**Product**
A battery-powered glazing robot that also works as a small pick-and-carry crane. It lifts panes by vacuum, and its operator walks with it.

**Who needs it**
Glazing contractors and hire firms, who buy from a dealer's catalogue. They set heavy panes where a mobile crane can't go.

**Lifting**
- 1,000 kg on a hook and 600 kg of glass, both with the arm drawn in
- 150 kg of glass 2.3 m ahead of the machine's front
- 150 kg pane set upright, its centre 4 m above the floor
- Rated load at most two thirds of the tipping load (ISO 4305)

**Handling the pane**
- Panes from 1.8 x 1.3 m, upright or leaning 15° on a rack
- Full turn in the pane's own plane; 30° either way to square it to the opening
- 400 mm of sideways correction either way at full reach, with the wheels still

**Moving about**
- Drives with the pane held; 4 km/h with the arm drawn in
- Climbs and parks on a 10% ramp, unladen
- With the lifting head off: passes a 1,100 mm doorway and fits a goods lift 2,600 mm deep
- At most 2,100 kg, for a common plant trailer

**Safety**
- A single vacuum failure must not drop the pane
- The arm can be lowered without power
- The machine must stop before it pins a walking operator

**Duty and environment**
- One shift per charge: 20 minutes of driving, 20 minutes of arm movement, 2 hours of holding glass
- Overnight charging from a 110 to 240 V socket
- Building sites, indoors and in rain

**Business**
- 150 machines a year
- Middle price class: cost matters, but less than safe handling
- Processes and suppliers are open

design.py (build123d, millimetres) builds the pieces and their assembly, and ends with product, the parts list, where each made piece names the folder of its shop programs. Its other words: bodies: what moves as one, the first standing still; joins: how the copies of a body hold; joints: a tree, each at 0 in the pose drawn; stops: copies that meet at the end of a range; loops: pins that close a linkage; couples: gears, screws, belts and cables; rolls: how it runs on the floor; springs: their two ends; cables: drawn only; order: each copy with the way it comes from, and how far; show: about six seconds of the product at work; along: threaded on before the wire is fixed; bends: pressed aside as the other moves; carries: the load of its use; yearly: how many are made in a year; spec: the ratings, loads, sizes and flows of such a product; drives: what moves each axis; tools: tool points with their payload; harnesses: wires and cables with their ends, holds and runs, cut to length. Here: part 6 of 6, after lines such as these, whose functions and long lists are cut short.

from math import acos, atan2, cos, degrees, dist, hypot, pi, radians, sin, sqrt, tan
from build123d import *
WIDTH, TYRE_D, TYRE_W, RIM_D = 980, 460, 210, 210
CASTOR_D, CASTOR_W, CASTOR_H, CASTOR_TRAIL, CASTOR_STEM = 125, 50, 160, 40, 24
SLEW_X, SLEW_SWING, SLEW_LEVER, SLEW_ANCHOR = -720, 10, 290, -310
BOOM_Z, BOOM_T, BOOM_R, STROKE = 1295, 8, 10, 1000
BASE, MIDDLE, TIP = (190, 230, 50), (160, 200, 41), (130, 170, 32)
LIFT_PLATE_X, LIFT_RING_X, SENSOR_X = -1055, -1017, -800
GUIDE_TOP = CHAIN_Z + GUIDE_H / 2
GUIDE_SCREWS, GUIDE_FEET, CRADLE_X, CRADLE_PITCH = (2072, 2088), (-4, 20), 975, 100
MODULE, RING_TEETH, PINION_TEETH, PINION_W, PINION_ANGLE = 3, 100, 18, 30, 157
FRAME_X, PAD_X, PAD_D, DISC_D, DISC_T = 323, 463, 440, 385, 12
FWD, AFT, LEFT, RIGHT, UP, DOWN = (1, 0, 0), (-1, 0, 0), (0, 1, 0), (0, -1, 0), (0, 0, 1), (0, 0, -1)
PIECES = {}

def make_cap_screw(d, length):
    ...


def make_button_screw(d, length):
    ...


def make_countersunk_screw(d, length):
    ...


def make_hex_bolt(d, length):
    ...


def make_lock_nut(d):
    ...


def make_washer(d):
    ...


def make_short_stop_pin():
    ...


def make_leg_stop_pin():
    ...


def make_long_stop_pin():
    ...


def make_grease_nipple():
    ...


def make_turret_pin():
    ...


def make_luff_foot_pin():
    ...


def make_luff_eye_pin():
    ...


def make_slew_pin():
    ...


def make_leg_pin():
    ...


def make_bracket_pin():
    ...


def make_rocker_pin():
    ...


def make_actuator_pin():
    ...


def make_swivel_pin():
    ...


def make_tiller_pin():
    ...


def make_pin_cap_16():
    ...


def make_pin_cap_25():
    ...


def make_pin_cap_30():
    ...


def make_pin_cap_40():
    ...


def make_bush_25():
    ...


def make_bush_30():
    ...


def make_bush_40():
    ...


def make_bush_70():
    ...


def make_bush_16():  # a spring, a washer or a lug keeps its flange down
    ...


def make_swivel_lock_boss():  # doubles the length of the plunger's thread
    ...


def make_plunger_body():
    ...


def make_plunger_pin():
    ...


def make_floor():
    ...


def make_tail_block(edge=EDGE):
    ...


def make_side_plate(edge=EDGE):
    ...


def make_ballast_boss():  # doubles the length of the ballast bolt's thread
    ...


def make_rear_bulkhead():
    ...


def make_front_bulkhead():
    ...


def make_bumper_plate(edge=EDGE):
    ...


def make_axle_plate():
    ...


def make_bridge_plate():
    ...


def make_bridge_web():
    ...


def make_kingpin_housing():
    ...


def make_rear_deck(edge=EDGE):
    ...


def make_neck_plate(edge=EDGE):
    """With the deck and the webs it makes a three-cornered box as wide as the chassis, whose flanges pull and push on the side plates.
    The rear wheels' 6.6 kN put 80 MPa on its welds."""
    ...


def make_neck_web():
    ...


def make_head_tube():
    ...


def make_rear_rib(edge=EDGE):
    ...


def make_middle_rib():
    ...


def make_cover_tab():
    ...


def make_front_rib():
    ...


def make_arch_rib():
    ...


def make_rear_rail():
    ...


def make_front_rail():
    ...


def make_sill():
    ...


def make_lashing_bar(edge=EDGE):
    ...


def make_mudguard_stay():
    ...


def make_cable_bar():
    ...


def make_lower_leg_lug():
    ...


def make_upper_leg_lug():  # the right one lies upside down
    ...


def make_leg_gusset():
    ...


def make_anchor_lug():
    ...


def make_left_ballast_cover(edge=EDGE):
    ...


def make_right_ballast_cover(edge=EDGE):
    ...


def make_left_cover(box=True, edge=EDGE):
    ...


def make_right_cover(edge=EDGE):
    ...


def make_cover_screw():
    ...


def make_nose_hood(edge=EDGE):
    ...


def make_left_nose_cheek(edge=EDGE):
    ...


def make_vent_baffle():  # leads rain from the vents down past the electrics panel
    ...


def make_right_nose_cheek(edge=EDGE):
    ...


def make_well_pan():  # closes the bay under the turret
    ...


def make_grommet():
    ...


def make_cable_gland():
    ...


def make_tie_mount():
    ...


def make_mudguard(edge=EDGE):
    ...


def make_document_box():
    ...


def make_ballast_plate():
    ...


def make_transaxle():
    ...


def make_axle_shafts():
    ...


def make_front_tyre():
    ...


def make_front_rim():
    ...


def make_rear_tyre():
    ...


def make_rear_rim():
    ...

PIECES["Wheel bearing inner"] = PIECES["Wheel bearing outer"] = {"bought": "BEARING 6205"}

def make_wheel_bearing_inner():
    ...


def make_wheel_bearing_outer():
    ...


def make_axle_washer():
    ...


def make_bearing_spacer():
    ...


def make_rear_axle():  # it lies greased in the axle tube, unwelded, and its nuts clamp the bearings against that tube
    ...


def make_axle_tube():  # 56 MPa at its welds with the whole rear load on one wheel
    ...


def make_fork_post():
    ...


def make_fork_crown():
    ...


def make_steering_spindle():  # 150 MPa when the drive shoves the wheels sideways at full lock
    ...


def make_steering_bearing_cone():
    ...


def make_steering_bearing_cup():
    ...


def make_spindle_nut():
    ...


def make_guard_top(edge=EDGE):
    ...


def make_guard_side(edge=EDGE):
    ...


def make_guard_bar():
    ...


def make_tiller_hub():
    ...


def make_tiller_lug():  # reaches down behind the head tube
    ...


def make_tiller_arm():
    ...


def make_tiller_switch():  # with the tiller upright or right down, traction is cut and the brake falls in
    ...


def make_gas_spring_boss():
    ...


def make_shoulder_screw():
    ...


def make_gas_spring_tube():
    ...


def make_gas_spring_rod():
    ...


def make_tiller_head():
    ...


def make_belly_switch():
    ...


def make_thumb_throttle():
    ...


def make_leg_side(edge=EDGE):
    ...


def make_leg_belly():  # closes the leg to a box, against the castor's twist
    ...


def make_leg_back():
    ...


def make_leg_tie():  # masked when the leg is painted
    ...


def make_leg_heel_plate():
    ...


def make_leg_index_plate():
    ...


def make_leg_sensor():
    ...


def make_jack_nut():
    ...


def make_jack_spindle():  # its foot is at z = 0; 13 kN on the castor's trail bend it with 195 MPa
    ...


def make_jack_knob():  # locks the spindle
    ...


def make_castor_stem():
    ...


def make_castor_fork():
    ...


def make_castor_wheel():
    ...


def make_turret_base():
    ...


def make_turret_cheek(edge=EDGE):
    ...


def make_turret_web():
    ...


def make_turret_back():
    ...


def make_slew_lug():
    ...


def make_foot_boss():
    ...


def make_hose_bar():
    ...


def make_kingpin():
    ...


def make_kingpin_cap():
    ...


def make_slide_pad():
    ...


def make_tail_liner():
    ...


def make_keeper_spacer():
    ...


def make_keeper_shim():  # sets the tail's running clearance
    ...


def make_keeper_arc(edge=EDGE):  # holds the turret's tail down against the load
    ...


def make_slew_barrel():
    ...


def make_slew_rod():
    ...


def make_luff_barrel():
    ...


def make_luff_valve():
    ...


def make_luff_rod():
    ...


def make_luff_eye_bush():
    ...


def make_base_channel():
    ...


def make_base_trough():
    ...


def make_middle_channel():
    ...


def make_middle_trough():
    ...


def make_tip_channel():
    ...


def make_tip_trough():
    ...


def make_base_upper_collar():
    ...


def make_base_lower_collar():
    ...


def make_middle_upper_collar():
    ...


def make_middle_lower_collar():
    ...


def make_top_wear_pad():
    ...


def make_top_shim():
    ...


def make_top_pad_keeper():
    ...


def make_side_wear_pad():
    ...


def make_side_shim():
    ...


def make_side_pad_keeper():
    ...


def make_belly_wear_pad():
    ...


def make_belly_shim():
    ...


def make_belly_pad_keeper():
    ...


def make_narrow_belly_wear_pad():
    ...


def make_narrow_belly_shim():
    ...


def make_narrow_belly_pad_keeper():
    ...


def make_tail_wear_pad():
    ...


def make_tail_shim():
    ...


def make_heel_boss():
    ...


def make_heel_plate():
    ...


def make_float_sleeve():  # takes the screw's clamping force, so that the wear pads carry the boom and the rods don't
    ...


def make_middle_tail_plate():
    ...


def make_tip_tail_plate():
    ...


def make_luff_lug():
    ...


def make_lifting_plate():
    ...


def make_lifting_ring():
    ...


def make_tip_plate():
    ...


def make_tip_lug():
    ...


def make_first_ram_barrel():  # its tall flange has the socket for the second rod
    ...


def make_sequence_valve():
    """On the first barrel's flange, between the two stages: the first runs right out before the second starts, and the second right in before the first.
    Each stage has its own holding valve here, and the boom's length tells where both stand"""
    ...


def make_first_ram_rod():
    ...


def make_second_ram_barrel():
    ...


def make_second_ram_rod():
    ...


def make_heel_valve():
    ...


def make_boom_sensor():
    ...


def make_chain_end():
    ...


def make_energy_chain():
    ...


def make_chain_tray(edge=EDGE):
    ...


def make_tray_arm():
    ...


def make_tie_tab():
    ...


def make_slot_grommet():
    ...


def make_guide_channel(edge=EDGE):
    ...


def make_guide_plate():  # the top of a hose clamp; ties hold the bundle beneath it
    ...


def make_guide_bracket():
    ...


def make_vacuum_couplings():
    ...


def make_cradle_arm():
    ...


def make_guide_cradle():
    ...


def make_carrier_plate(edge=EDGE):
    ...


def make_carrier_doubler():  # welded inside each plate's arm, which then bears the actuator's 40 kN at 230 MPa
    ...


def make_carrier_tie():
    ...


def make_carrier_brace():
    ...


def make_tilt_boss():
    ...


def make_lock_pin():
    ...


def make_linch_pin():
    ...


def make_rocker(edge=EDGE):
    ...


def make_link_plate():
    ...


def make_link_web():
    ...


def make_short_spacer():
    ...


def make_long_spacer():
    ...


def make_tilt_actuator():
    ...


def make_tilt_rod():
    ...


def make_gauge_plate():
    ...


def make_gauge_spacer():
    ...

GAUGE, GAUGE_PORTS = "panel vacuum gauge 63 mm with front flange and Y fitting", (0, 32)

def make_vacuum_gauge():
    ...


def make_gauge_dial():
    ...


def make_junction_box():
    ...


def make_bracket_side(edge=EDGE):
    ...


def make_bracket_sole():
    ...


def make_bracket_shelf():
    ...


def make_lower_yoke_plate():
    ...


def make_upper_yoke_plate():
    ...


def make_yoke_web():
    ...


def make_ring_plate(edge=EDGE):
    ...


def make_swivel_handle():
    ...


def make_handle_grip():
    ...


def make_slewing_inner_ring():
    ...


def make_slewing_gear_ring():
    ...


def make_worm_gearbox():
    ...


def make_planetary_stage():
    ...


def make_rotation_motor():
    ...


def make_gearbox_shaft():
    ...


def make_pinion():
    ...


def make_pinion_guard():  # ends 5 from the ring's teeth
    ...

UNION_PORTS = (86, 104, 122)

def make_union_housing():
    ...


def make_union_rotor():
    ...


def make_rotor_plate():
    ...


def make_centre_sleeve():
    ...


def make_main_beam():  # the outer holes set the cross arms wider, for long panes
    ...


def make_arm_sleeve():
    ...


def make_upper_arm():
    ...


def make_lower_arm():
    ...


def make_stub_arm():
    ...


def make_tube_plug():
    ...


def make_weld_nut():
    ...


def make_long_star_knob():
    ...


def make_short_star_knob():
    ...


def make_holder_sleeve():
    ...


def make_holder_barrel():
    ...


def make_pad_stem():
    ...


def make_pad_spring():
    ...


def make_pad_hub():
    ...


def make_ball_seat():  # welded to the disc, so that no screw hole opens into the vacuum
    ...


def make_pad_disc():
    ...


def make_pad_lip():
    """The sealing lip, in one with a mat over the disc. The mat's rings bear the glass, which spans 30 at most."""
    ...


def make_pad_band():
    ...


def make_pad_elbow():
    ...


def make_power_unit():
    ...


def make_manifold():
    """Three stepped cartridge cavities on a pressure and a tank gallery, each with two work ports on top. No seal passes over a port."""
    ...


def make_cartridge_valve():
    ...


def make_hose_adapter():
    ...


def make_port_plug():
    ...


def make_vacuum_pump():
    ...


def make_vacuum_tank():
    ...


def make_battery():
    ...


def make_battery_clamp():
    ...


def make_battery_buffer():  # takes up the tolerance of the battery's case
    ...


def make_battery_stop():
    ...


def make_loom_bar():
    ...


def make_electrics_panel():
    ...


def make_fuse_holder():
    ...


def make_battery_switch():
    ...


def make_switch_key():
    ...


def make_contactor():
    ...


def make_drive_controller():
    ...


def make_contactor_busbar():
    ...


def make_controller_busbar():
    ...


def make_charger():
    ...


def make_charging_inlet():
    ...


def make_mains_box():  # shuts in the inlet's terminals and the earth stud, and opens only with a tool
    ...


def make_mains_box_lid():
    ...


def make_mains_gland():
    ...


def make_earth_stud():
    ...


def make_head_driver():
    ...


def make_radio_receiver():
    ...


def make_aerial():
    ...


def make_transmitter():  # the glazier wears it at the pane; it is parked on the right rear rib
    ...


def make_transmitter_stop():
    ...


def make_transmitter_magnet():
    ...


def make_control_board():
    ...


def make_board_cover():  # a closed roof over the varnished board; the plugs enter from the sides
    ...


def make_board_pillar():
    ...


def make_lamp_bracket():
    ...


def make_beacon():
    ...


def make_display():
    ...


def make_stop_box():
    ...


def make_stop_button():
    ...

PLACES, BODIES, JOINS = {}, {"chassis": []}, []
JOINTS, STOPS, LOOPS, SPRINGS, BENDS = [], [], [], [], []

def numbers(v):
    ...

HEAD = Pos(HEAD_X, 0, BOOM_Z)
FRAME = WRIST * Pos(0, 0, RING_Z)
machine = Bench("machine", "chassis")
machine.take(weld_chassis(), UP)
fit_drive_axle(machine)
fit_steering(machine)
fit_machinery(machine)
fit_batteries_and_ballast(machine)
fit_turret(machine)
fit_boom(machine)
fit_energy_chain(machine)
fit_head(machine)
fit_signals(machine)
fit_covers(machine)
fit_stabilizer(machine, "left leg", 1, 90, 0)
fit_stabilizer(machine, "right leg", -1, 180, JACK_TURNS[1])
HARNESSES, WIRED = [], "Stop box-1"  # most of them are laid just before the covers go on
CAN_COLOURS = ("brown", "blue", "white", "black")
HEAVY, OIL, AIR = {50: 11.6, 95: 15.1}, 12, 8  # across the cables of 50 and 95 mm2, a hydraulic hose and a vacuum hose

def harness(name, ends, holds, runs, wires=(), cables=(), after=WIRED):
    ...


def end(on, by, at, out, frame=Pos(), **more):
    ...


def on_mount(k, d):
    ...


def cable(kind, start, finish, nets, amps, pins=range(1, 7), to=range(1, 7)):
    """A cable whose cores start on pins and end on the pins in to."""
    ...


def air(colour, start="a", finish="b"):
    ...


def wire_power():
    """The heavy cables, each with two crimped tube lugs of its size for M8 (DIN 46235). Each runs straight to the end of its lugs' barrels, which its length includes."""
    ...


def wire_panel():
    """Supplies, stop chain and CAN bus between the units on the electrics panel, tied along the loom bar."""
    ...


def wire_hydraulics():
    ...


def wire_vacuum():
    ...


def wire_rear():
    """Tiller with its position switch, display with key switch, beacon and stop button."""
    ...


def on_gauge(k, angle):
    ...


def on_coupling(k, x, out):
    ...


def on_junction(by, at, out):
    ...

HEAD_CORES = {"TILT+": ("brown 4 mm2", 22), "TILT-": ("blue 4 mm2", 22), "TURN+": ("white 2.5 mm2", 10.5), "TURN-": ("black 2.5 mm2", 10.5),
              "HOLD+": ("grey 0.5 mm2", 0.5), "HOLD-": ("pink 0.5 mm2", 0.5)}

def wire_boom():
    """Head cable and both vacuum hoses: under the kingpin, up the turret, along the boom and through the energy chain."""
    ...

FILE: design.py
def wire_head():
    """Cable and hoses cross the wrist close to the tilt and swivel axes; the endless rotation takes the rotary union."""
    def at(*p):
        return numbers((HEAD * Pos(p)).position)

    # The actuator's plug is of the DTP size.
    harness("Tilt cable", {"a": on_junction("lead", (-33, 10, 30), AFT), "b": end("Tilt actuator-1", "Deutsch 2", (60, -38, 40), RIGHT, PLACES["Tilt actuator"][0], amps=25, mm2=4)}, {},
            [["a", 250, at(-590, -140, 240), "b"]], cables=[cable("2x4 robot cable", "a", "b", ("TILT+", "TILT-"), 22)])
    cores = [[net, str(k), str(k), colour, HEAD_CORES[net][1]] for k, (net, colour) in enumerate(zip(list(HEAD_CORES)[2:], CAN_COLOURS), 1)]
    harness("Rotation cable", {"a": on_junction("M12 power 4", (33, -18, 28), FWD), "b": end("Rotation motor-1", "lead", (-64, 0, 140), AFT, PLACES["Rotation motor"][0])},
            {"m1": on_mount(6, 8), "m2": on_mount(5, 8)},
            [["a", 268, at(-270, -82, 148), "m1", 810, at(-50, -50, 195), at(110, -38, 130), at(280, -46, 50), at(420, -72, 55), "m2", 480, at(450, -110, -160), at(383, -210, -195), at(410, -300, -204), "b"]],
            cables=[{"kind": "4x1.5 robot cable", "from": "a", "to": "b", "cores": cores}], after="Junction box-1")
    for k, colour, s, to_gauge, to_union in ((1, "red", 1, 540, 820), (2, "blue", -1, 450, 750)):
        harness(f"Gauge hose {colour}", {"a": on_coupling(k, 46, FWD), "b": on_gauge(k, GAUGE_PORTS[1])}, {},
                [["a", to_gauge, at(70, -160 + 15 * s, 170), at(-80, -100 + 15 * s, 250 + 10 * s), "b"]], cables=[air(colour)])
        harness(f"Wrist hose {colour}", {"a": on_gauge(k, GAUGE_PORTS[0]), "b": end("Union housing-1", "fitting", (s * 21, 0, -66), DOWN, PLACES["Union housing"][0])}, {},
                [["a", to_union, at(-60, s * 18 - 26, 180), at(110, s * 24, 130), at(280, s * 34, 50), "b"]], cables=[air(colour)])
    for s, name, first, mount, colours in ((1, "Left pad hoses", 1, 7, ("blue", "red", "blue")), (-1, "Right pad hoses", 4, 9, ("red", "blue", "red"))):
        ends = {}
        for k, port in enumerate(UNION_PORTS[::-1]):
            ends[f"port{k}"] = end("Union rotor-1", "fitting", (s * 20, 0, port), (s, 0, 0), PLACES["Union rotor"][0])
            ends[f"pad{k}"] = end(f"Pad elbow-{first + k}", "fitting", (30, 0, 18), FWD, PLACES["Pad elbow"][first + k - 1])
        runs = [["port0", 315, "pad0"], ["port1", 200, "t1"], ["port2", 210, "t1", 282, "t2"], ["t2", 580, at(680, s * 720, 60), "pad1"], ["t2", 720, at(675, s * 690, -100), at(695, s * 780, -290), "pad2"]]
        harness(name, ends, {"t1": on_mount(mount, 2 * AIR), "t2": on_mount(mount + 1, 2 * AIR)}, runs, cables=[air(colour, f"port{k}", f"pad{k}") for k, colour in enumerate(colours)])


wire_power()
wire_panel()
wire_hydraulics()
wire_vacuum()
wire_rear()
wire_boom()
wire_head()


def copies(name, piece):
    return [at * piece for at in PLACES[name]]


if __name__ == "__main__":
    assembly = Compound(children=[
        PLACES["Floor"][0] * make_floor(),  # Floor-1
        *copies("Side plate", make_side_plate()),  # Side plate
        *copies("Ballast boss", make_ballast_boss()),  # Ballast boss
        PLACES["Rear bulkhead"][0] * make_rear_bulkhead(),  # Rear bulkhead-1
        PLACES["Tail block"][0] * make_tail_block(),  # Tail block-1
        PLACES["Front bulkhead"][0] * make_front_bulkhead(),  # Front bulkhead-1
        *copies("Cable bar", make_cable_bar()),  # Cable bar
        PLACES["Kingpin housing"][0] * make_kingpin_housing(),  # Kingpin housing-1
        *copies("Bridge plate", make_bridge_plate()),  # Bridge plate
        *copies("Bridge web", make_bridge_web()),  # Bridge web
        PLACES["Rear deck"][0] * make_rear_deck(),  # Rear deck-1
        PLACES["Head tube"][0] * make_head_tube(),  # Head tube-1
        *copies("Neck web", make_neck_web()),  # Neck web
        PLACES["Neck plate"][0] * make_neck_plate(),  # Neck plate-1
        *copies("Axle plate", make_axle_plate()),  # Axle plate
        *copies("Leg gusset", make_leg_gusset()),  # Leg gusset
        *copies("Lower leg lug", make_lower_leg_lug()),  # Lower leg lug
        *copies("Upper leg lug", make_upper_leg_lug()),  # Upper leg lug
        PLACES["Bumper plate"][0] * make_bumper_plate(),  # Bumper plate-1
        PLACES["Lashing bar"][0] * make_lashing_bar(),  # Lashing bar-1
        PLACES["Mudguard stay"][0] * make_mudguard_stay(),  # Mudguard stay-1
        *copies("Rear rib", make_rear_rib()),  # Rear rib
        *copies("Middle rib", make_middle_rib()),  # Middle rib
        *copies("Cover tab", make_cover_tab()),  # Cover tab
        *copies("Front rib", make_front_rib()),  # Front rib
        PLACES["Arch rib"][0] * make_arch_rib(),  # Arch rib-1
        *copies("Anchor lug", make_anchor_lug()),  # Anchor lug
        *copies("Battery stop", make_battery_stop()),  # Battery stop
        *copies("Sill", make_sill()),  # Sill
        *copies("Rear rail", make_rear_rail()),  # Rear rail
        *copies("Front rail", make_front_rail()),  # Front rail
        *copies("Bush 70", make_bush_70()),  # Bush 70
        PLACES["Transaxle"][0] * make_transaxle(),  # Transaxle-1
        PLACES["Axle shafts"][0] * make_axle_shafts(),  # Axle shafts-1
        *copies("Cap screw M14x35", make_cap_screw(14, 35)),  # Cap screw M14x35
        *copies("Front rim", make_front_rim()),  # Front rim
        *copies("Front tyre", make_front_tyre()),  # Front tyre
        *copies("Hex bolt M14x25", make_hex_bolt(14, 25)),  # Hex bolt M14x25
        PLACES["Fork crown"][0] * make_fork_crown(),  # Fork crown-1
        PLACES["Steering spindle"][0] * make_steering_spindle(),  # Steering spindle-1
        PLACES["Fork post"][0] * make_fork_post(),  # Fork post-1
        PLACES["Axle tube"][0] * make_axle_tube(),  # Axle tube-1
        PLACES["Rear axle"][0] * make_rear_axle(),  # Rear axle-1
        *copies("Rear rim", make_rear_rim()),  # Rear rim
        *copies("Rear tyre", make_rear_tyre()),  # Rear tyre
        *copies("Wheel bearing outer", make_wheel_bearing_outer()),  # Wheel bearing outer
        *copies("Wheel bearing inner", make_wheel_bearing_inner()),  # Wheel bearing inner
        *copies("Bearing spacer", make_bearing_spacer()),  # Bearing spacer
        *copies("Axle washer", make_axle_washer()),  # Axle washer
        *copies("Lock nut M16", make_lock_nut(16)),  # Lock nut M16
        PLACES["Guard top"][0] * make_guard_top(),  # Guard top-1
        *copies("Guard side", make_guard_side()),  # Guard side
        *copies("Guard bar", make_guard_bar()),  # Guard bar
        PLACES["Cap screw M12x16"][0] * make_cap_screw(12, 16),  # Cap screw M12x16-1
        *copies("Steering bearing cup", make_steering_bearing_cup()),  # Steering bearing cup
        *copies("Steering bearing cone", make_steering_bearing_cone()),  # Steering bearing cone
        PLACES["Spindle nut"][0] * make_spindle_nut(),  # Spindle nut-1
        PLACES["Tiller hub"][0] * make_tiller_hub(),  # Tiller hub-1
        *copies("Tiller lug", make_tiller_lug()),  # Tiller lug
        PLACES["Cap screw M10x75"][0] * make_cap_screw(10, 75),  # Cap screw M10x75-1
        PLACES["Lock nut M10"][0] * make_lock_nut(10),  # Lock nut M10-1
        PLACES["Tiller arm"][0] * make_tiller_arm(),  # Tiller arm-1
        PLACES["Gas spring boss"][0] * make_gas_spring_boss(),  # Gas spring boss-1
        *copies("Bush 16", make_bush_16()),  # Bush 16
        PLACES["Tiller head"][0] * make_tiller_head(),  # Tiller head-1
        PLACES["Belly switch"][0] * make_belly_switch(),  # Belly switch-1
        *copies("Thumb throttle", make_thumb_throttle()),  # Thumb throttle
        *copies("Button screw M6x16", make_button_screw(6, 16)),  # Button screw M6x16
        *copies("Tie mount", make_tie_mount()),  # Tie mount
        *copies("Button screw M3x8", make_button_screw(3, 8)),  # Button screw M3x8
        PLACES["Tiller switch"][0] * make_tiller_switch(),  # Tiller switch-1
        *copies("Cap screw M3x20", make_cap_screw(3, 20)),  # Cap screw M3x20
        PLACES["Tiller pin"][0] * make_tiller_pin(),  # Tiller pin-1
        PLACES["Pin cap 16"][0] * make_pin_cap_16(),  # Pin cap 16-1
        *copies("Countersunk screw M6x16", make_countersunk_screw(6, 16)),  # Countersunk screw M6x16
        *copies("Long stop pin", make_long_stop_pin()),  # Long stop pin
        PLACES["Gas spring tube"][0] * make_gas_spring_tube(),  # Gas spring tube-1
        PLACES["Gas spring rod"][0] * make_gas_spring_rod(),  # Gas spring rod-1
        *copies("Shoulder screw", make_shoulder_screw()),  # Shoulder screw
        PLACES["Earth stud"][0] * make_earth_stud(),  # Earth stud-1
        PLACES["Mains box"][0] * make_mains_box(),  # Mains box-1
        PLACES["Mains gland"][0] * make_mains_gland(),  # Mains gland-1
        *copies("Button screw M5x10", make_button_screw(5, 10)),  # Button screw M5x10
        *copies("Leg sensor", make_leg_sensor()),  # Leg sensor
        PLACES["Power unit"][0] * make_power_unit(),  # Power unit-1
        *copies("Cap screw M10x25", make_cap_screw(10, 25)),  # Cap screw M10x25
        PLACES["Manifold"][0] * make_manifold(),  # Manifold-1
        *copies("Cartridge valve", make_cartridge_valve()),  # Cartridge valve
        *copies("Hose adapter", make_hose_adapter()),  # Hose adapter
        *copies("Port plug", make_port_plug()),  # Port plug
        *copies("Cap screw M8x85", make_cap_screw(8, 85)),  # Cap screw M8x85
        *copies("Vacuum pump", make_vacuum_pump()),  # Vacuum pump
        *copies("Cap screw M6x16", make_cap_screw(6, 16)),  # Cap screw M6x16
        *copies("Vacuum tank", make_vacuum_tank()),  # Vacuum tank
        *copies("Grommet", make_grommet()),  # Grommet
        PLACES["Charging inlet"][0] * make_charging_inlet(),  # Charging inlet-1
        PLACES["Cable gland"][0] * make_cable_gland(),  # Cable gland-1
        PLACES["Electrics panel"][0] * make_electrics_panel(),  # Electrics panel-1
        PLACES["Fuse holder"][0] * make_fuse_holder(),  # Fuse holder-1
        PLACES["Contactor"][0] * make_contactor(),  # Contactor-1
        PLACES["Drive controller"][0] * make_drive_controller(),  # Drive controller-1
        PLACES["Charger"][0] * make_charger(),  # Charger-1
        PLACES["Head driver"][0] * make_head_driver(),  # Head driver-1
        PLACES["Radio receiver"][0] * make_radio_receiver(),  # Radio receiver-1
        PLACES["Battery switch"][0] * make_battery_switch(),  # Battery switch-1
        *copies("Cap screw M5x12", make_cap_screw(5, 12)),  # Cap screw M5x12
        PLACES["Contactor busbar"][0] * make_contactor_busbar(),  # Contactor busbar-1
        *copies("Hex bolt M8x20", make_hex_bolt(8, 20)),  # Hex bolt M8x20
        PLACES["Controller busbar"][0] * make_controller_busbar(),  # Controller busbar-1
        PLACES["Loom bar"][0] * make_loom_bar(),  # Loom bar-1
        *copies("Board pillar", make_board_pillar()),  # Board pillar
        PLACES["Control board"][0] * make_control_board(),  # Control board-1
        PLACES["Board cover"][0] * make_board_cover(),  # Board cover-1
        *copies("Cap screw M3x30", make_cap_screw(3, 30)),  # Cap screw M3x30
        *copies("Cap screw M5x16", make_cap_screw(5, 16)),  # Cap screw M5x16
        PLACES["Mains box lid"][0] * make_mains_box_lid(),  # Mains box lid-1
        *copies("Cap screw M4x16", make_cap_screw(4, 16)),  # Cap screw M4x16
        PLACES["Well pan"][0] * make_well_pan(),  # Well pan-1
        *copies("Button screw M6x8", make_button_screw(6, 8)),  # Button screw M6x8
        *copies("Battery buffer", make_battery_buffer()),  # Battery buffer
        *copies("Battery", make_battery()),  # Battery
        *copies("Battery clamp", make_battery_clamp()),  # Battery clamp
        *copies("Cap screw M8x12", make_cap_screw(8, 12)),  # Cap screw M8x12
        *copies("Ballast plate", make_ballast_plate()),  # Ballast plate
        *copies("Hex bolt M16x140", make_hex_bolt(16, 140)),  # Hex bolt M16x140
        PLACES["Turret base"][0] * make_turret_base(),  # Turret base-1
        *copies("Turret cheek", make_turret_cheek()),  # Turret cheek
        *copies("Foot boss", make_foot_boss()),  # Foot boss
        *copies("Hose bar", make_hose_bar()),  # Hose bar
        PLACES["Turret web"][0] * make_turret_web(),  # Turret web-1
        PLACES["Turret back"][0] * make_turret_back(),  # Turret back-1
        PLACES["Slew lug"][0] * make_slew_lug(),  # Slew lug-1
        PLACES["Kingpin"][0] * make_kingpin(),  # Kingpin-1
        *copies("Cap screw M12x25", make_cap_screw(12, 25)),  # Cap screw M12x25
        *copies("Grease nipple", make_grease_nipple()),  # Grease nipple
        PLACES["Tail liner"][0] * make_tail_liner(),  # Tail liner-1
        *copies("Countersunk screw M5x12", make_countersunk_screw(5, 12)),  # Countersunk screw M5x12
        PLACES["Slide pad"][0] * make_slide_pad(),  # Slide pad-1
        PLACES["Kingpin cap"][0] * make_kingpin_cap(),  # Kingpin cap-1
        PLACES["Hex bolt M16x35"][0] * make_hex_bolt(16, 35),  # Hex bolt M16x35-1

        PLACES["Keeper spacer"][0] * make_keeper_spacer(),  # Keeper spacer-1
        PLACES["Keeper shim"][0] * make_keeper_shim(),  # Keeper shim-1
        PLACES["Keeper arc"][0] * make_keeper_arc(),  # Keeper arc-1
        *copies("Hex bolt M12x60", make_hex_bolt(12, 60)),  # Hex bolt M12x60
        PLACES["Slew barrel"][0] * make_slew_barrel(),  # Slew barrel-1
        PLACES["Slew rod"][0] * make_slew_rod(),  # Slew rod-1
        *copies("Slew pin", make_slew_pin()),  # Slew pin
        *copies("Button screw M6x14", make_button_screw(6, 14)),  # Button screw M6x14
        *copies("Pin cap 25", make_pin_cap_25()),  # Pin cap 25
        PLACES["Tip trough"][0] * make_tip_trough(),  # Tip trough-1
        PLACES["Tip channel"][0] * make_tip_channel(),  # Tip channel-1
        PLACES["Tip tail plate"][0] * make_tip_tail_plate(),  # Tip tail plate-1
        PLACES["Tip plate"][0] * make_tip_plate(),  # Tip plate-1
        *copies("Tip lug", make_tip_lug()),  # Tip lug
        PLACES["Second ram barrel"][0] * make_second_ram_barrel(),  # Second ram barrel-1
        PLACES["Second ram rod"][0] * make_second_ram_rod(),  # Second ram rod-1
        *copies("Float sleeve", make_float_sleeve()),  # Float sleeve
        *copies("Cap screw M10x30", make_cap_screw(10, 30)),  # Cap screw M10x30
        *copies("Tail shim", make_tail_shim()),  # Tail shim
        *copies("Tail wear pad", make_tail_wear_pad()),  # Tail wear pad
        *copies("Countersunk screw M6x12", make_countersunk_screw(6, 12)),  # Countersunk screw M6x12
        PLACES["Middle trough"][0] * make_middle_trough(),  # Middle trough-1
        PLACES["Middle channel"][0] * make_middle_channel(),  # Middle channel-1
        PLACES["Middle tail plate"][0] * make_middle_tail_plate(),  # Middle tail plate-1
        PLACES["Middle lower collar"][0] * make_middle_lower_collar(),  # Middle lower collar-1
        PLACES["Middle upper collar"][0] * make_middle_upper_collar(),  # Middle upper collar-1
        PLACES["Cradle arm"][0] * make_cradle_arm(),  # Cradle arm-1
        *copies("Top pad keeper", make_top_pad_keeper()),  # Top pad keeper
        *copies("Top shim", make_top_shim()),  # Top shim
        *copies("Top wear pad", make_top_wear_pad()),  # Top wear pad
        PLACES["Narrow belly pad keeper"][0] * make_narrow_belly_pad_keeper(),  # Narrow belly pad keeper-1
        PLACES["Narrow belly shim"][0] * make_narrow_belly_shim(),  # Narrow belly shim-1
        PLACES["Narrow belly wear pad"][0] * make_narrow_belly_wear_pad(),  # Narrow belly wear pad-1
        *copies("Button screw M8x20", make_button_screw(8, 20)),  # Button screw M8x20
        *copies("Side pad keeper", make_side_pad_keeper()),  # Side pad keeper
        *copies("Side shim", make_side_shim()),  # Side shim
        *copies("Side wear pad", make_side_wear_pad()),  # Side wear pad
        PLACES["First ram barrel"][0] * make_first_ram_barrel(),  # First ram barrel-1
        PLACES["First ram rod"][0] * make_first_ram_rod(),  # First ram rod-1
        PLACES["Sequence valve"][0] * make_sequence_valve(),  # Sequence valve-1
        *copies("Cap screw M6x45", make_cap_screw(6, 45)),  # Cap screw M6x45
        PLACES["Guide cradle"][0] * make_guide_cradle(),  # Guide cradle-1
        PLACES["Base trough"][0] * make_base_trough(),  # Base trough-1
        PLACES["Base channel"][0] * make_base_channel(),  # Base channel-1
        PLACES["Base lower collar"][0] * make_base_lower_collar(),  # Base lower collar-1
        PLACES["Base upper collar"][0] * make_base_upper_collar(),  # Base upper collar-1
        PLACES["Heel boss"][0] * make_heel_boss(),  # Heel boss-1
        PLACES["Heel plate"][0] * make_heel_plate(),  # Heel plate-1
        *copies("Luff lug", make_luff_lug()),  # Luff lug
        *copies("Tray arm", make_tray_arm()),  # Tray arm
        PLACES["Tie tab"][0] * make_tie_tab(),  # Tie tab-1
        PLACES["Lifting plate"][0] * make_lifting_plate(),  # Lifting plate-1
        PLACES["Lifting ring"][0] * make_lifting_ring(),  # Lifting ring-1
        *copies("Bush 40", make_bush_40()),  # Bush 40
        PLACES["Belly pad keeper"][0] * make_belly_pad_keeper(),  # Belly pad keeper-1
        PLACES["Belly shim"][0] * make_belly_shim(),  # Belly shim-1
        PLACES["Belly wear pad"][0] * make_belly_wear_pad(),  # Belly wear pad-1
        PLACES["Heel valve"][0] * make_heel_valve(),  # Heel valve-1
        *copies("Cap screw M10x100", make_cap_screw(10, 100)),  # Cap screw M10x100
        PLACES["Boom sensor"][0] * make_boom_sensor(),  # Boom sensor-1
        *copies("Cap screw M6x12", make_cap_screw(6, 12)),  # Cap screw M6x12
        PLACES["Luff barrel"][0] * make_luff_barrel(),  # Luff barrel-1
        PLACES["Luff rod"][0] * make_luff_rod(),  # Luff rod-1
        *copies("Luff eye bush", make_luff_eye_bush()),  # Luff eye bush
        PLACES["Luff valve"][0] * make_luff_valve(),  # Luff valve-1
        *copies("Cap screw M8x120", make_cap_screw(8, 120)),  # Cap screw M8x120
        PLACES["Luff foot pin"][0] * make_luff_foot_pin(),  # Luff foot pin-1
        *copies("Button screw M10x16", make_button_screw(10, 16)),  # Button screw M10x16
        *copies("Pin cap 40", make_pin_cap_40()),  # Pin cap 40
        PLACES["Turret pin"][0] * make_turret_pin(),  # Turret pin-1
        PLACES["Luff eye pin"][0] * make_luff_eye_pin(),  # Luff eye pin-1
        PLACES["Chain tray"][0] * make_chain_tray(),  # Chain tray-1
        *copies("Countersunk screw M4x10", make_countersunk_screw(4, 10)),  # Countersunk screw M4x10
        PLACES["Energy chain"][0] * make_energy_chain(),  # Energy chain-1
        PLACES["Chain end"][0] * make_chain_end(),  # Chain end-1
        *copies("Button screw M5x12", make_button_screw(5, 12)),  # Button screw M5x12
        *copies("Lock nut M5", make_lock_nut(5)),  # Lock nut M5
        PLACES["Guide channel"][0] * make_guide_channel(),  # Guide channel-1
        PLACES["Guide bracket"][0] * make_guide_bracket(),  # Guide bracket-1
        PLACES["Vacuum couplings"][0] * make_vacuum_couplings(),  # Vacuum couplings-1
        *copies("Cap screw M6x40", make_cap_screw(6, 40)),  # Cap screw M6x40
        *copies("Lock nut M6", make_lock_nut(6)),  # Lock nut M6
        *copies("Guide plate", make_guide_plate()),  # Guide plate
        *copies("Button screw M5x6", make_button_screw(5, 6)),  # Button screw M5x6
        *copies("Slot grommet", make_slot_grommet()),  # Slot grommet
        *copies("Button screw M5x8", make_button_screw(5, 8)),  # Button screw M5x8
        *copies("Button screw M8x12", make_button_screw(8, 12)),  # Button screw M8x12
        *copies("Carrier plate", make_carrier_plate()),  # Carrier plate
        *copies("Carrier tie", make_carrier_tie()),  # Carrier tie
        *copies("Carrier doubler", make_carrier_doubler()),  # Carrier doubler
        PLACES["Carrier brace"][0] * make_carrier_brace(),  # Carrier brace-1
        PLACES["Tilt boss"][0] * make_tilt_boss(),  # Tilt boss-1
        *copies("Bush 30", make_bush_30()),  # Bush 30
        *copies("Bracket side", make_bracket_side()),  # Bracket side
        PLACES["Bracket sole"][0] * make_bracket_sole(),  # Bracket sole-1
        PLACES["Bracket shelf"][0] * make_bracket_shelf(),  # Bracket shelf-1
        PLACES["Ring plate"][0] * make_ring_plate(),  # Ring plate-1
        PLACES["Lower yoke plate"][0] * make_lower_yoke_plate(),  # Lower yoke plate-1
        PLACES["Upper yoke plate"][0] * make_upper_yoke_plate(),  # Upper yoke plate-1
        *copies("Yoke web", make_yoke_web()),  # Yoke web
        PLACES["Swivel lock boss"][0] * make_swivel_lock_boss(),  # Swivel lock boss-1
        PLACES["Pinion guard"][0] * make_pinion_guard(),  # Pinion guard-1
        PLACES["Swivel handle"][0] * make_swivel_handle(),  # Swivel handle-1
        PLACES["Handle grip"][0] * make_handle_grip(),  # Handle grip-1
        *copies("Short stop pin", make_short_stop_pin()),  # Short stop pin
        PLACES["Worm gearbox"][0] * make_worm_gearbox(),  # Worm gearbox-1
        PLACES["Planetary stage"][0] * make_planetary_stage(),  # Planetary stage-1
        PLACES["Rotation motor"][0] * make_rotation_motor(),  # Rotation motor-1
        PLACES["Gearbox shaft"][0] * make_gearbox_shaft(),  # Gearbox shaft-1
        *copies("Button screw M8x25", make_button_screw(8, 25)),  # Button screw M8x25
        PLACES["Slewing inner ring"][0] * make_slewing_inner_ring(),  # Slewing inner ring-1
        PLACES["Slewing gear ring"][0] * make_slewing_gear_ring(),  # Slewing gear ring-1
        *copies("Cap screw M12x30", make_cap_screw(12, 30)),  # Cap screw M12x30
        PLACES["Pinion"][0] * make_pinion(),  # Pinion-1
        PLACES["Rotor plate"][0] * make_rotor_plate(),  # Rotor plate-1
        PLACES["Centre sleeve"][0] * make_centre_sleeve(),  # Centre sleeve-1
        *copies("Stub arm", make_stub_arm()),  # Stub arm
        *copies("Weld nut", make_weld_nut()),  # Weld nut
        PLACES["Main beam"][0] * make_main_beam(),  # Main beam-1
        *copies("Long star knob", make_long_star_knob()),  # Long star knob
        PLACES["Union housing"][0] * make_union_housing(),  # Union housing-1
        PLACES["Union rotor"][0] * make_union_rotor(),  # Union rotor-1
        *copies("Plunger body", make_plunger_body()),  # Plunger body
        *copies("Plunger pin", make_plunger_pin()),  # Plunger pin
        PLACES["Swivel pin"][0] * make_swivel_pin(),  # Swivel pin-1
        *copies("Pin cap 30", make_pin_cap_30()),  # Pin cap 30
        *copies("Bracket pin", make_bracket_pin()),  # Bracket pin
        *copies("Link plate", make_link_plate()),  # Link plate
        *copies("Link web", make_link_web()),  # Link web
        *copies("Long spacer", make_long_spacer()),  # Long spacer
        *copies("Rocker", make_rocker()),  # Rocker
        *copies("Rocker pin", make_rocker_pin()),  # Rocker pin
        PLACES["Tilt actuator"][0] * make_tilt_actuator(),  # Tilt actuator-1
        PLACES["Tilt rod"][0] * make_tilt_rod(),  # Tilt rod-1
        *copies("Short spacer", make_short_spacer()),  # Short spacer
        PLACES["Actuator pin"][0] * make_actuator_pin(),  # Actuator pin-1
        PLACES["Junction box"][0] * make_junction_box(),  # Junction box-1
        *copies("Cap screw M6x10", make_cap_screw(6, 10)),  # Cap screw M6x10
        PLACES["Gauge plate"][0] * make_gauge_plate(),  # Gauge plate-1
        *copies("Vacuum gauge", make_vacuum_gauge()),  # Vacuum gauge
        *copies("Gauge dial", make_gauge_dial()),  # Gauge dial
        *copies("Cap screw M3x6", make_cap_screw(3, 6)),  # Cap screw M3x6
        *copies("Gauge spacer", make_gauge_spacer()),  # Gauge spacer
        *copies("Button screw M6x45", make_button_screw(6, 45)),  # Button screw M6x45
        *copies("Lock pin", make_lock_pin()),  # Lock pin
        *copies("Linch pin", make_linch_pin()),  # Linch pin
        *copies("Arm sleeve", make_arm_sleeve()),  # Arm sleeve
        *copies("Upper arm", make_upper_arm()),  # Upper arm
        *copies("Lower arm", make_lower_arm()),  # Lower arm
        *copies("Holder sleeve", make_holder_sleeve()),  # Holder sleeve
        *copies("Holder barrel", make_holder_barrel()),  # Holder barrel
        *copies("Short star knob", make_short_star_knob()),  # Short star knob
        *copies("Tube plug", make_tube_plug()),  # Tube plug
        *copies("Pad disc", make_pad_disc()),  # Pad disc
        *copies("Ball seat", make_ball_seat()),  # Ball seat
        *copies("Pad lip", make_pad_lip()),  # Pad lip
        *copies("Pad band", make_pad_band()),  # Pad band
        *copies("Pad stem", make_pad_stem()),  # Pad stem
        *copies("Pad hub", make_pad_hub()),  # Pad hub
        *copies("Pad elbow", make_pad_elbow()),  # Pad elbow
        *copies("Pad spring", make_pad_spring()),  # Pad spring
        *copies("Washer M12", make_washer(12)),  # Washer M12
        *copies("Lock nut M12", make_lock_nut(12)),  # Lock nut M12
        PLACES["Lamp bracket"][0] * make_lamp_bracket(),  # Lamp bracket-1
        PLACES["Beacon"][0] * make_beacon(),  # Beacon-1
        PLACES["Display"][0] * make_display(),  # Display-1
        PLACES["Stop box"][0] * make_stop_box(),  # Stop box-1
        PLACES["Stop button"][0] * make_stop_button(),  # Stop button-1
        PLACES["Transmitter"][0] * make_transmitter(),  # Transmitter-1
        PLACES["Transmitter stop"][0] * make_transmitter_stop(),  # Transmitter stop-1
        *copies("Transmitter magnet", make_transmitter_magnet()),  # Transmitter magnet
        PLACES["Mudguard"][0] * make_mudguard(),  # Mudguard-1
        PLACES["Nose hood"][0] * make_nose_hood(),  # Nose hood-1
        PLACES["Left nose cheek"][0] * make_left_nose_cheek(),  # Left nose cheek-1
        PLACES["Vent baffle"][0] * make_vent_baffle(),  # Vent baffle-1
        PLACES["Right nose cheek"][0] * make_right_nose_cheek(),  # Right nose cheek-1
        PLACES["Aerial"][0] * make_aerial(),  # Aerial-1
        PLACES["Switch key"][0] * make_switch_key(),  # Switch key-1
        PLACES["Left cover"][0] * make_left_cover(),  # Left cover-1
        PLACES["Document box"][0] * make_document_box(),  # Document box-1
        *copies("Button screw M6x10", make_button_screw(6, 10)),  # Button screw M6x10
        PLACES["Right cover"][0] * make_right_cover(),  # Right cover-1
        PLACES["Left ballast cover"][0] * make_left_ballast_cover(),  # Left ballast cover-1
        PLACES["Right ballast cover"][0] * make_right_ballast_cover(),  # Right ballast cover-1
        *copies("Cover screw", make_cover_screw()),  # Cover screw
        *copies("Leg heel plate", make_leg_heel_plate()),  # Leg heel plate
        *copies("Leg side", make_leg_side()),  # Leg side
        *copies("Leg belly", make_leg_belly()),  # Leg belly
        *copies("Leg back", make_leg_back()),  # Leg back
        *copies("Jack nut", make_jack_nut()),  # Jack nut
        *copies("Leg index plate", make_leg_index_plate()),  # Leg index plate
        *copies("Leg tie", make_leg_tie()),  # Leg tie
        *copies("Bush 25", make_bush_25()),  # Bush 25
        *copies("Jack spindle", make_jack_spindle()),  # Jack spindle
        *copies("Castor stem", make_castor_stem()),  # Castor stem
        *copies("Castor fork", make_castor_fork()),  # Castor fork
        *copies("Castor wheel", make_castor_wheel()),  # Castor wheel
        *copies("Jack knob", make_jack_knob()),  # Jack knob
        *copies("Leg pin", make_leg_pin()),  # Leg pin
        *copies("Leg stop pin", make_leg_stop_pin()),  # Leg stop pin
    ])

product = {
    "name": "Glazing robot and pick-and-carry crane, 1,000 kg",
    "yearly": 150,
    "pieces": PIECES,
    "bodies": BODIES,
    "joins": JOINS,
    "joints": JOINTS,
    "stops": STOPS,
    "loops": LOOPS,
    "springs": SPRINGS,
    "couples": [{"follows": "pinion", "drive": "rotation", "ratio": -RING_TEETH / PINION_TEETH, "between": ["Pinion-1", "Slewing gear ring-1"]}],
    "bends": BENDS,
    "rolls": {"along": list(FWD), "driven_by": "travel",
              "wheels": [["travel", "Front tyre-1", "Front tyre-2"], ["left rear wheel", "Rear tyre-1"], ["right rear wheel", "Rear tyre-2"]]},

    "drives": [  # a cylinder's brake is its load-holding valve
        # 2 kW at 4 km/h. The controller gives the peak only with the boom drawn in; with it out, 370 N m (0.8 m/s2) and 0.4 m/s. The brake gives 700 N m (1.5 m/s2).
        # Tiller first it runs at 1.5 km/h at most. Down a 10% ramp it then stops within 0.13 m, plus the brake's delay, once the belly switch is touched.
        {"joint": "travel", "by": ["Transaxle-1", "Axle shafts-1"], "rated": 370, "peak": 1100, "speed": 277, "brake": True},
        {"joint": "slew", "by": ["Slew barrel-1", "Slew rod-1"], "rated": 5800, "peak": 6500, "speed": 2, "brake": True},  # 22.6 kN on 290 mm
        {"joint": "luff", "by": ["Luff barrel-1", "Luff rod-1"], "rated": 38000, "peak": 42500, "speed": 2.8, "brake": True},  # 90 kN on 470 mm (370 at the top), 7 L/min
        # Each telescope cylinder pushes 35 kN and pulls 18 kN. One valve feeds both: the sequence valve sends the first stage out first and in last.
        {"joint": "first stage", "by": ["First ram rod-1", "First ram barrel-1"], "rated": 31000, "peak": 35000, "speed": 60, "brake": True},
        {"joint": "second stage", "by": ["Second ram rod-1", "Second ram barrel-1"], "rated": 31000, "peak": 35000, "speed": 60, "brake": True},
        # 35 kN give 8,200 N m level, 5,100 at -60 degrees, where 600 kg of glass asks 3,100, and 3,000 right down, where it asks 2,800.
        {"joint": "tilt", "by": ["Tilt actuator-1", "Tilt rod-1"], "rated": 4700, "peak": 9400, "speed": 2.5, "brake": True},
        {"joint": "rotation", "by": ["Rotation motor-1", "Gearbox shaft-1"], "rated": 700, "peak": 1100, "speed": 9, "brake": True},  # 0.8 N m, 2,000:1, 45 %
    ],
    # Six pads hold 600 kg of glass. The load limiter allows that with the boom drawn in, and 1,000 kg on the hook with up to 400 of boom out; at full reach it allows 180 kg, two thirds of what tips the machine
    # (ISO 4305). With that load the rear wheels stay down up to 1.9 m/s2. Unless both stabilizers are out and bear, it sounds the beacon and stops every
    # move that would leave the travelling position: boom drawn in, centred, and raised by 20 degrees at most.
    "tools": [{"on": "Main beam-1", "at": numbers((FRAME * Pos(PAD_X, 0, 0)).position), "payload_kg": 600}],
    "carries": [{"on": ["Centre sleeve-1"], "newtons": 1800}],
    "cables": [{"d": 1.5, "finish": "stainless steel",  # the length sensor's two draw wires
                "through": [[body, [x, -BASE[0] / 2 - y, BOOM_Z + GUIDE_TOP + 2], list(FWD)] for body, x in (("boom", SENSOR_X + 44), ("tip", GUIDE_SCREWS[0] - 8))]} for y in (16, 24)],
    "harnesses": HARNESSES,
    "order": machine.steps,
    "show": [
        {"move": {"second stage": -STROKE, "tilt": -80}, "seconds": 1},
        {"move": {"first stage": -300, "luff": -8}, "seconds": 0.8},
        {"move": {"luff": 15, "tilt": -15, "tiller": 55, "left leg castor": 90}, "seconds": 0.8},
        {"move": {"travel": 150, "left leg roller": -150 * TYRE_D / CASTOR_D, "steering": 30}, "seconds": 1},
        {"move": {"luff": 40, "tilt": -40, "first stage": 0, "tiller": 0, "steering": 0}, "seconds": 1},
        {"move": {"second stage": 0, "rotation": 90, "slew": SLEW_SWING}, "seconds": 1},
        {"move": {"slew": -SLEW_SWING, "rotation": 0}, "seconds": 0.8},
        {"move": {"slew": 0, "luff": 0, "tilt": 0, "tiller": 55, "left leg castor": -90}, "seconds": 0.8},
        {"move": {"travel": 0, "left leg roller": -300 * TYRE_D / CASTOR_D}, "seconds": 0.8},
    ],
    "spec": {
        "grams": 1600000,
        "volts": 24,
        "loads": [{"on": "Lock pin-2", "newtons": 9810, "way": list(DOWN)}, {"on": "Centre sleeve-1", "newtons": 5890, "way": list(DOWN)}, {"in": "Manifold-1", "bar": 180}],
        "flows": [{"of": "air", "bar": -0.7, "bore": 4, **{side: numbers((PLACES["Pad elbow"][0] * Pos(at)).position) for side, at in (("in", (0, 0, -11)), ("out", (28, 0, 18)))}}],
    },
}
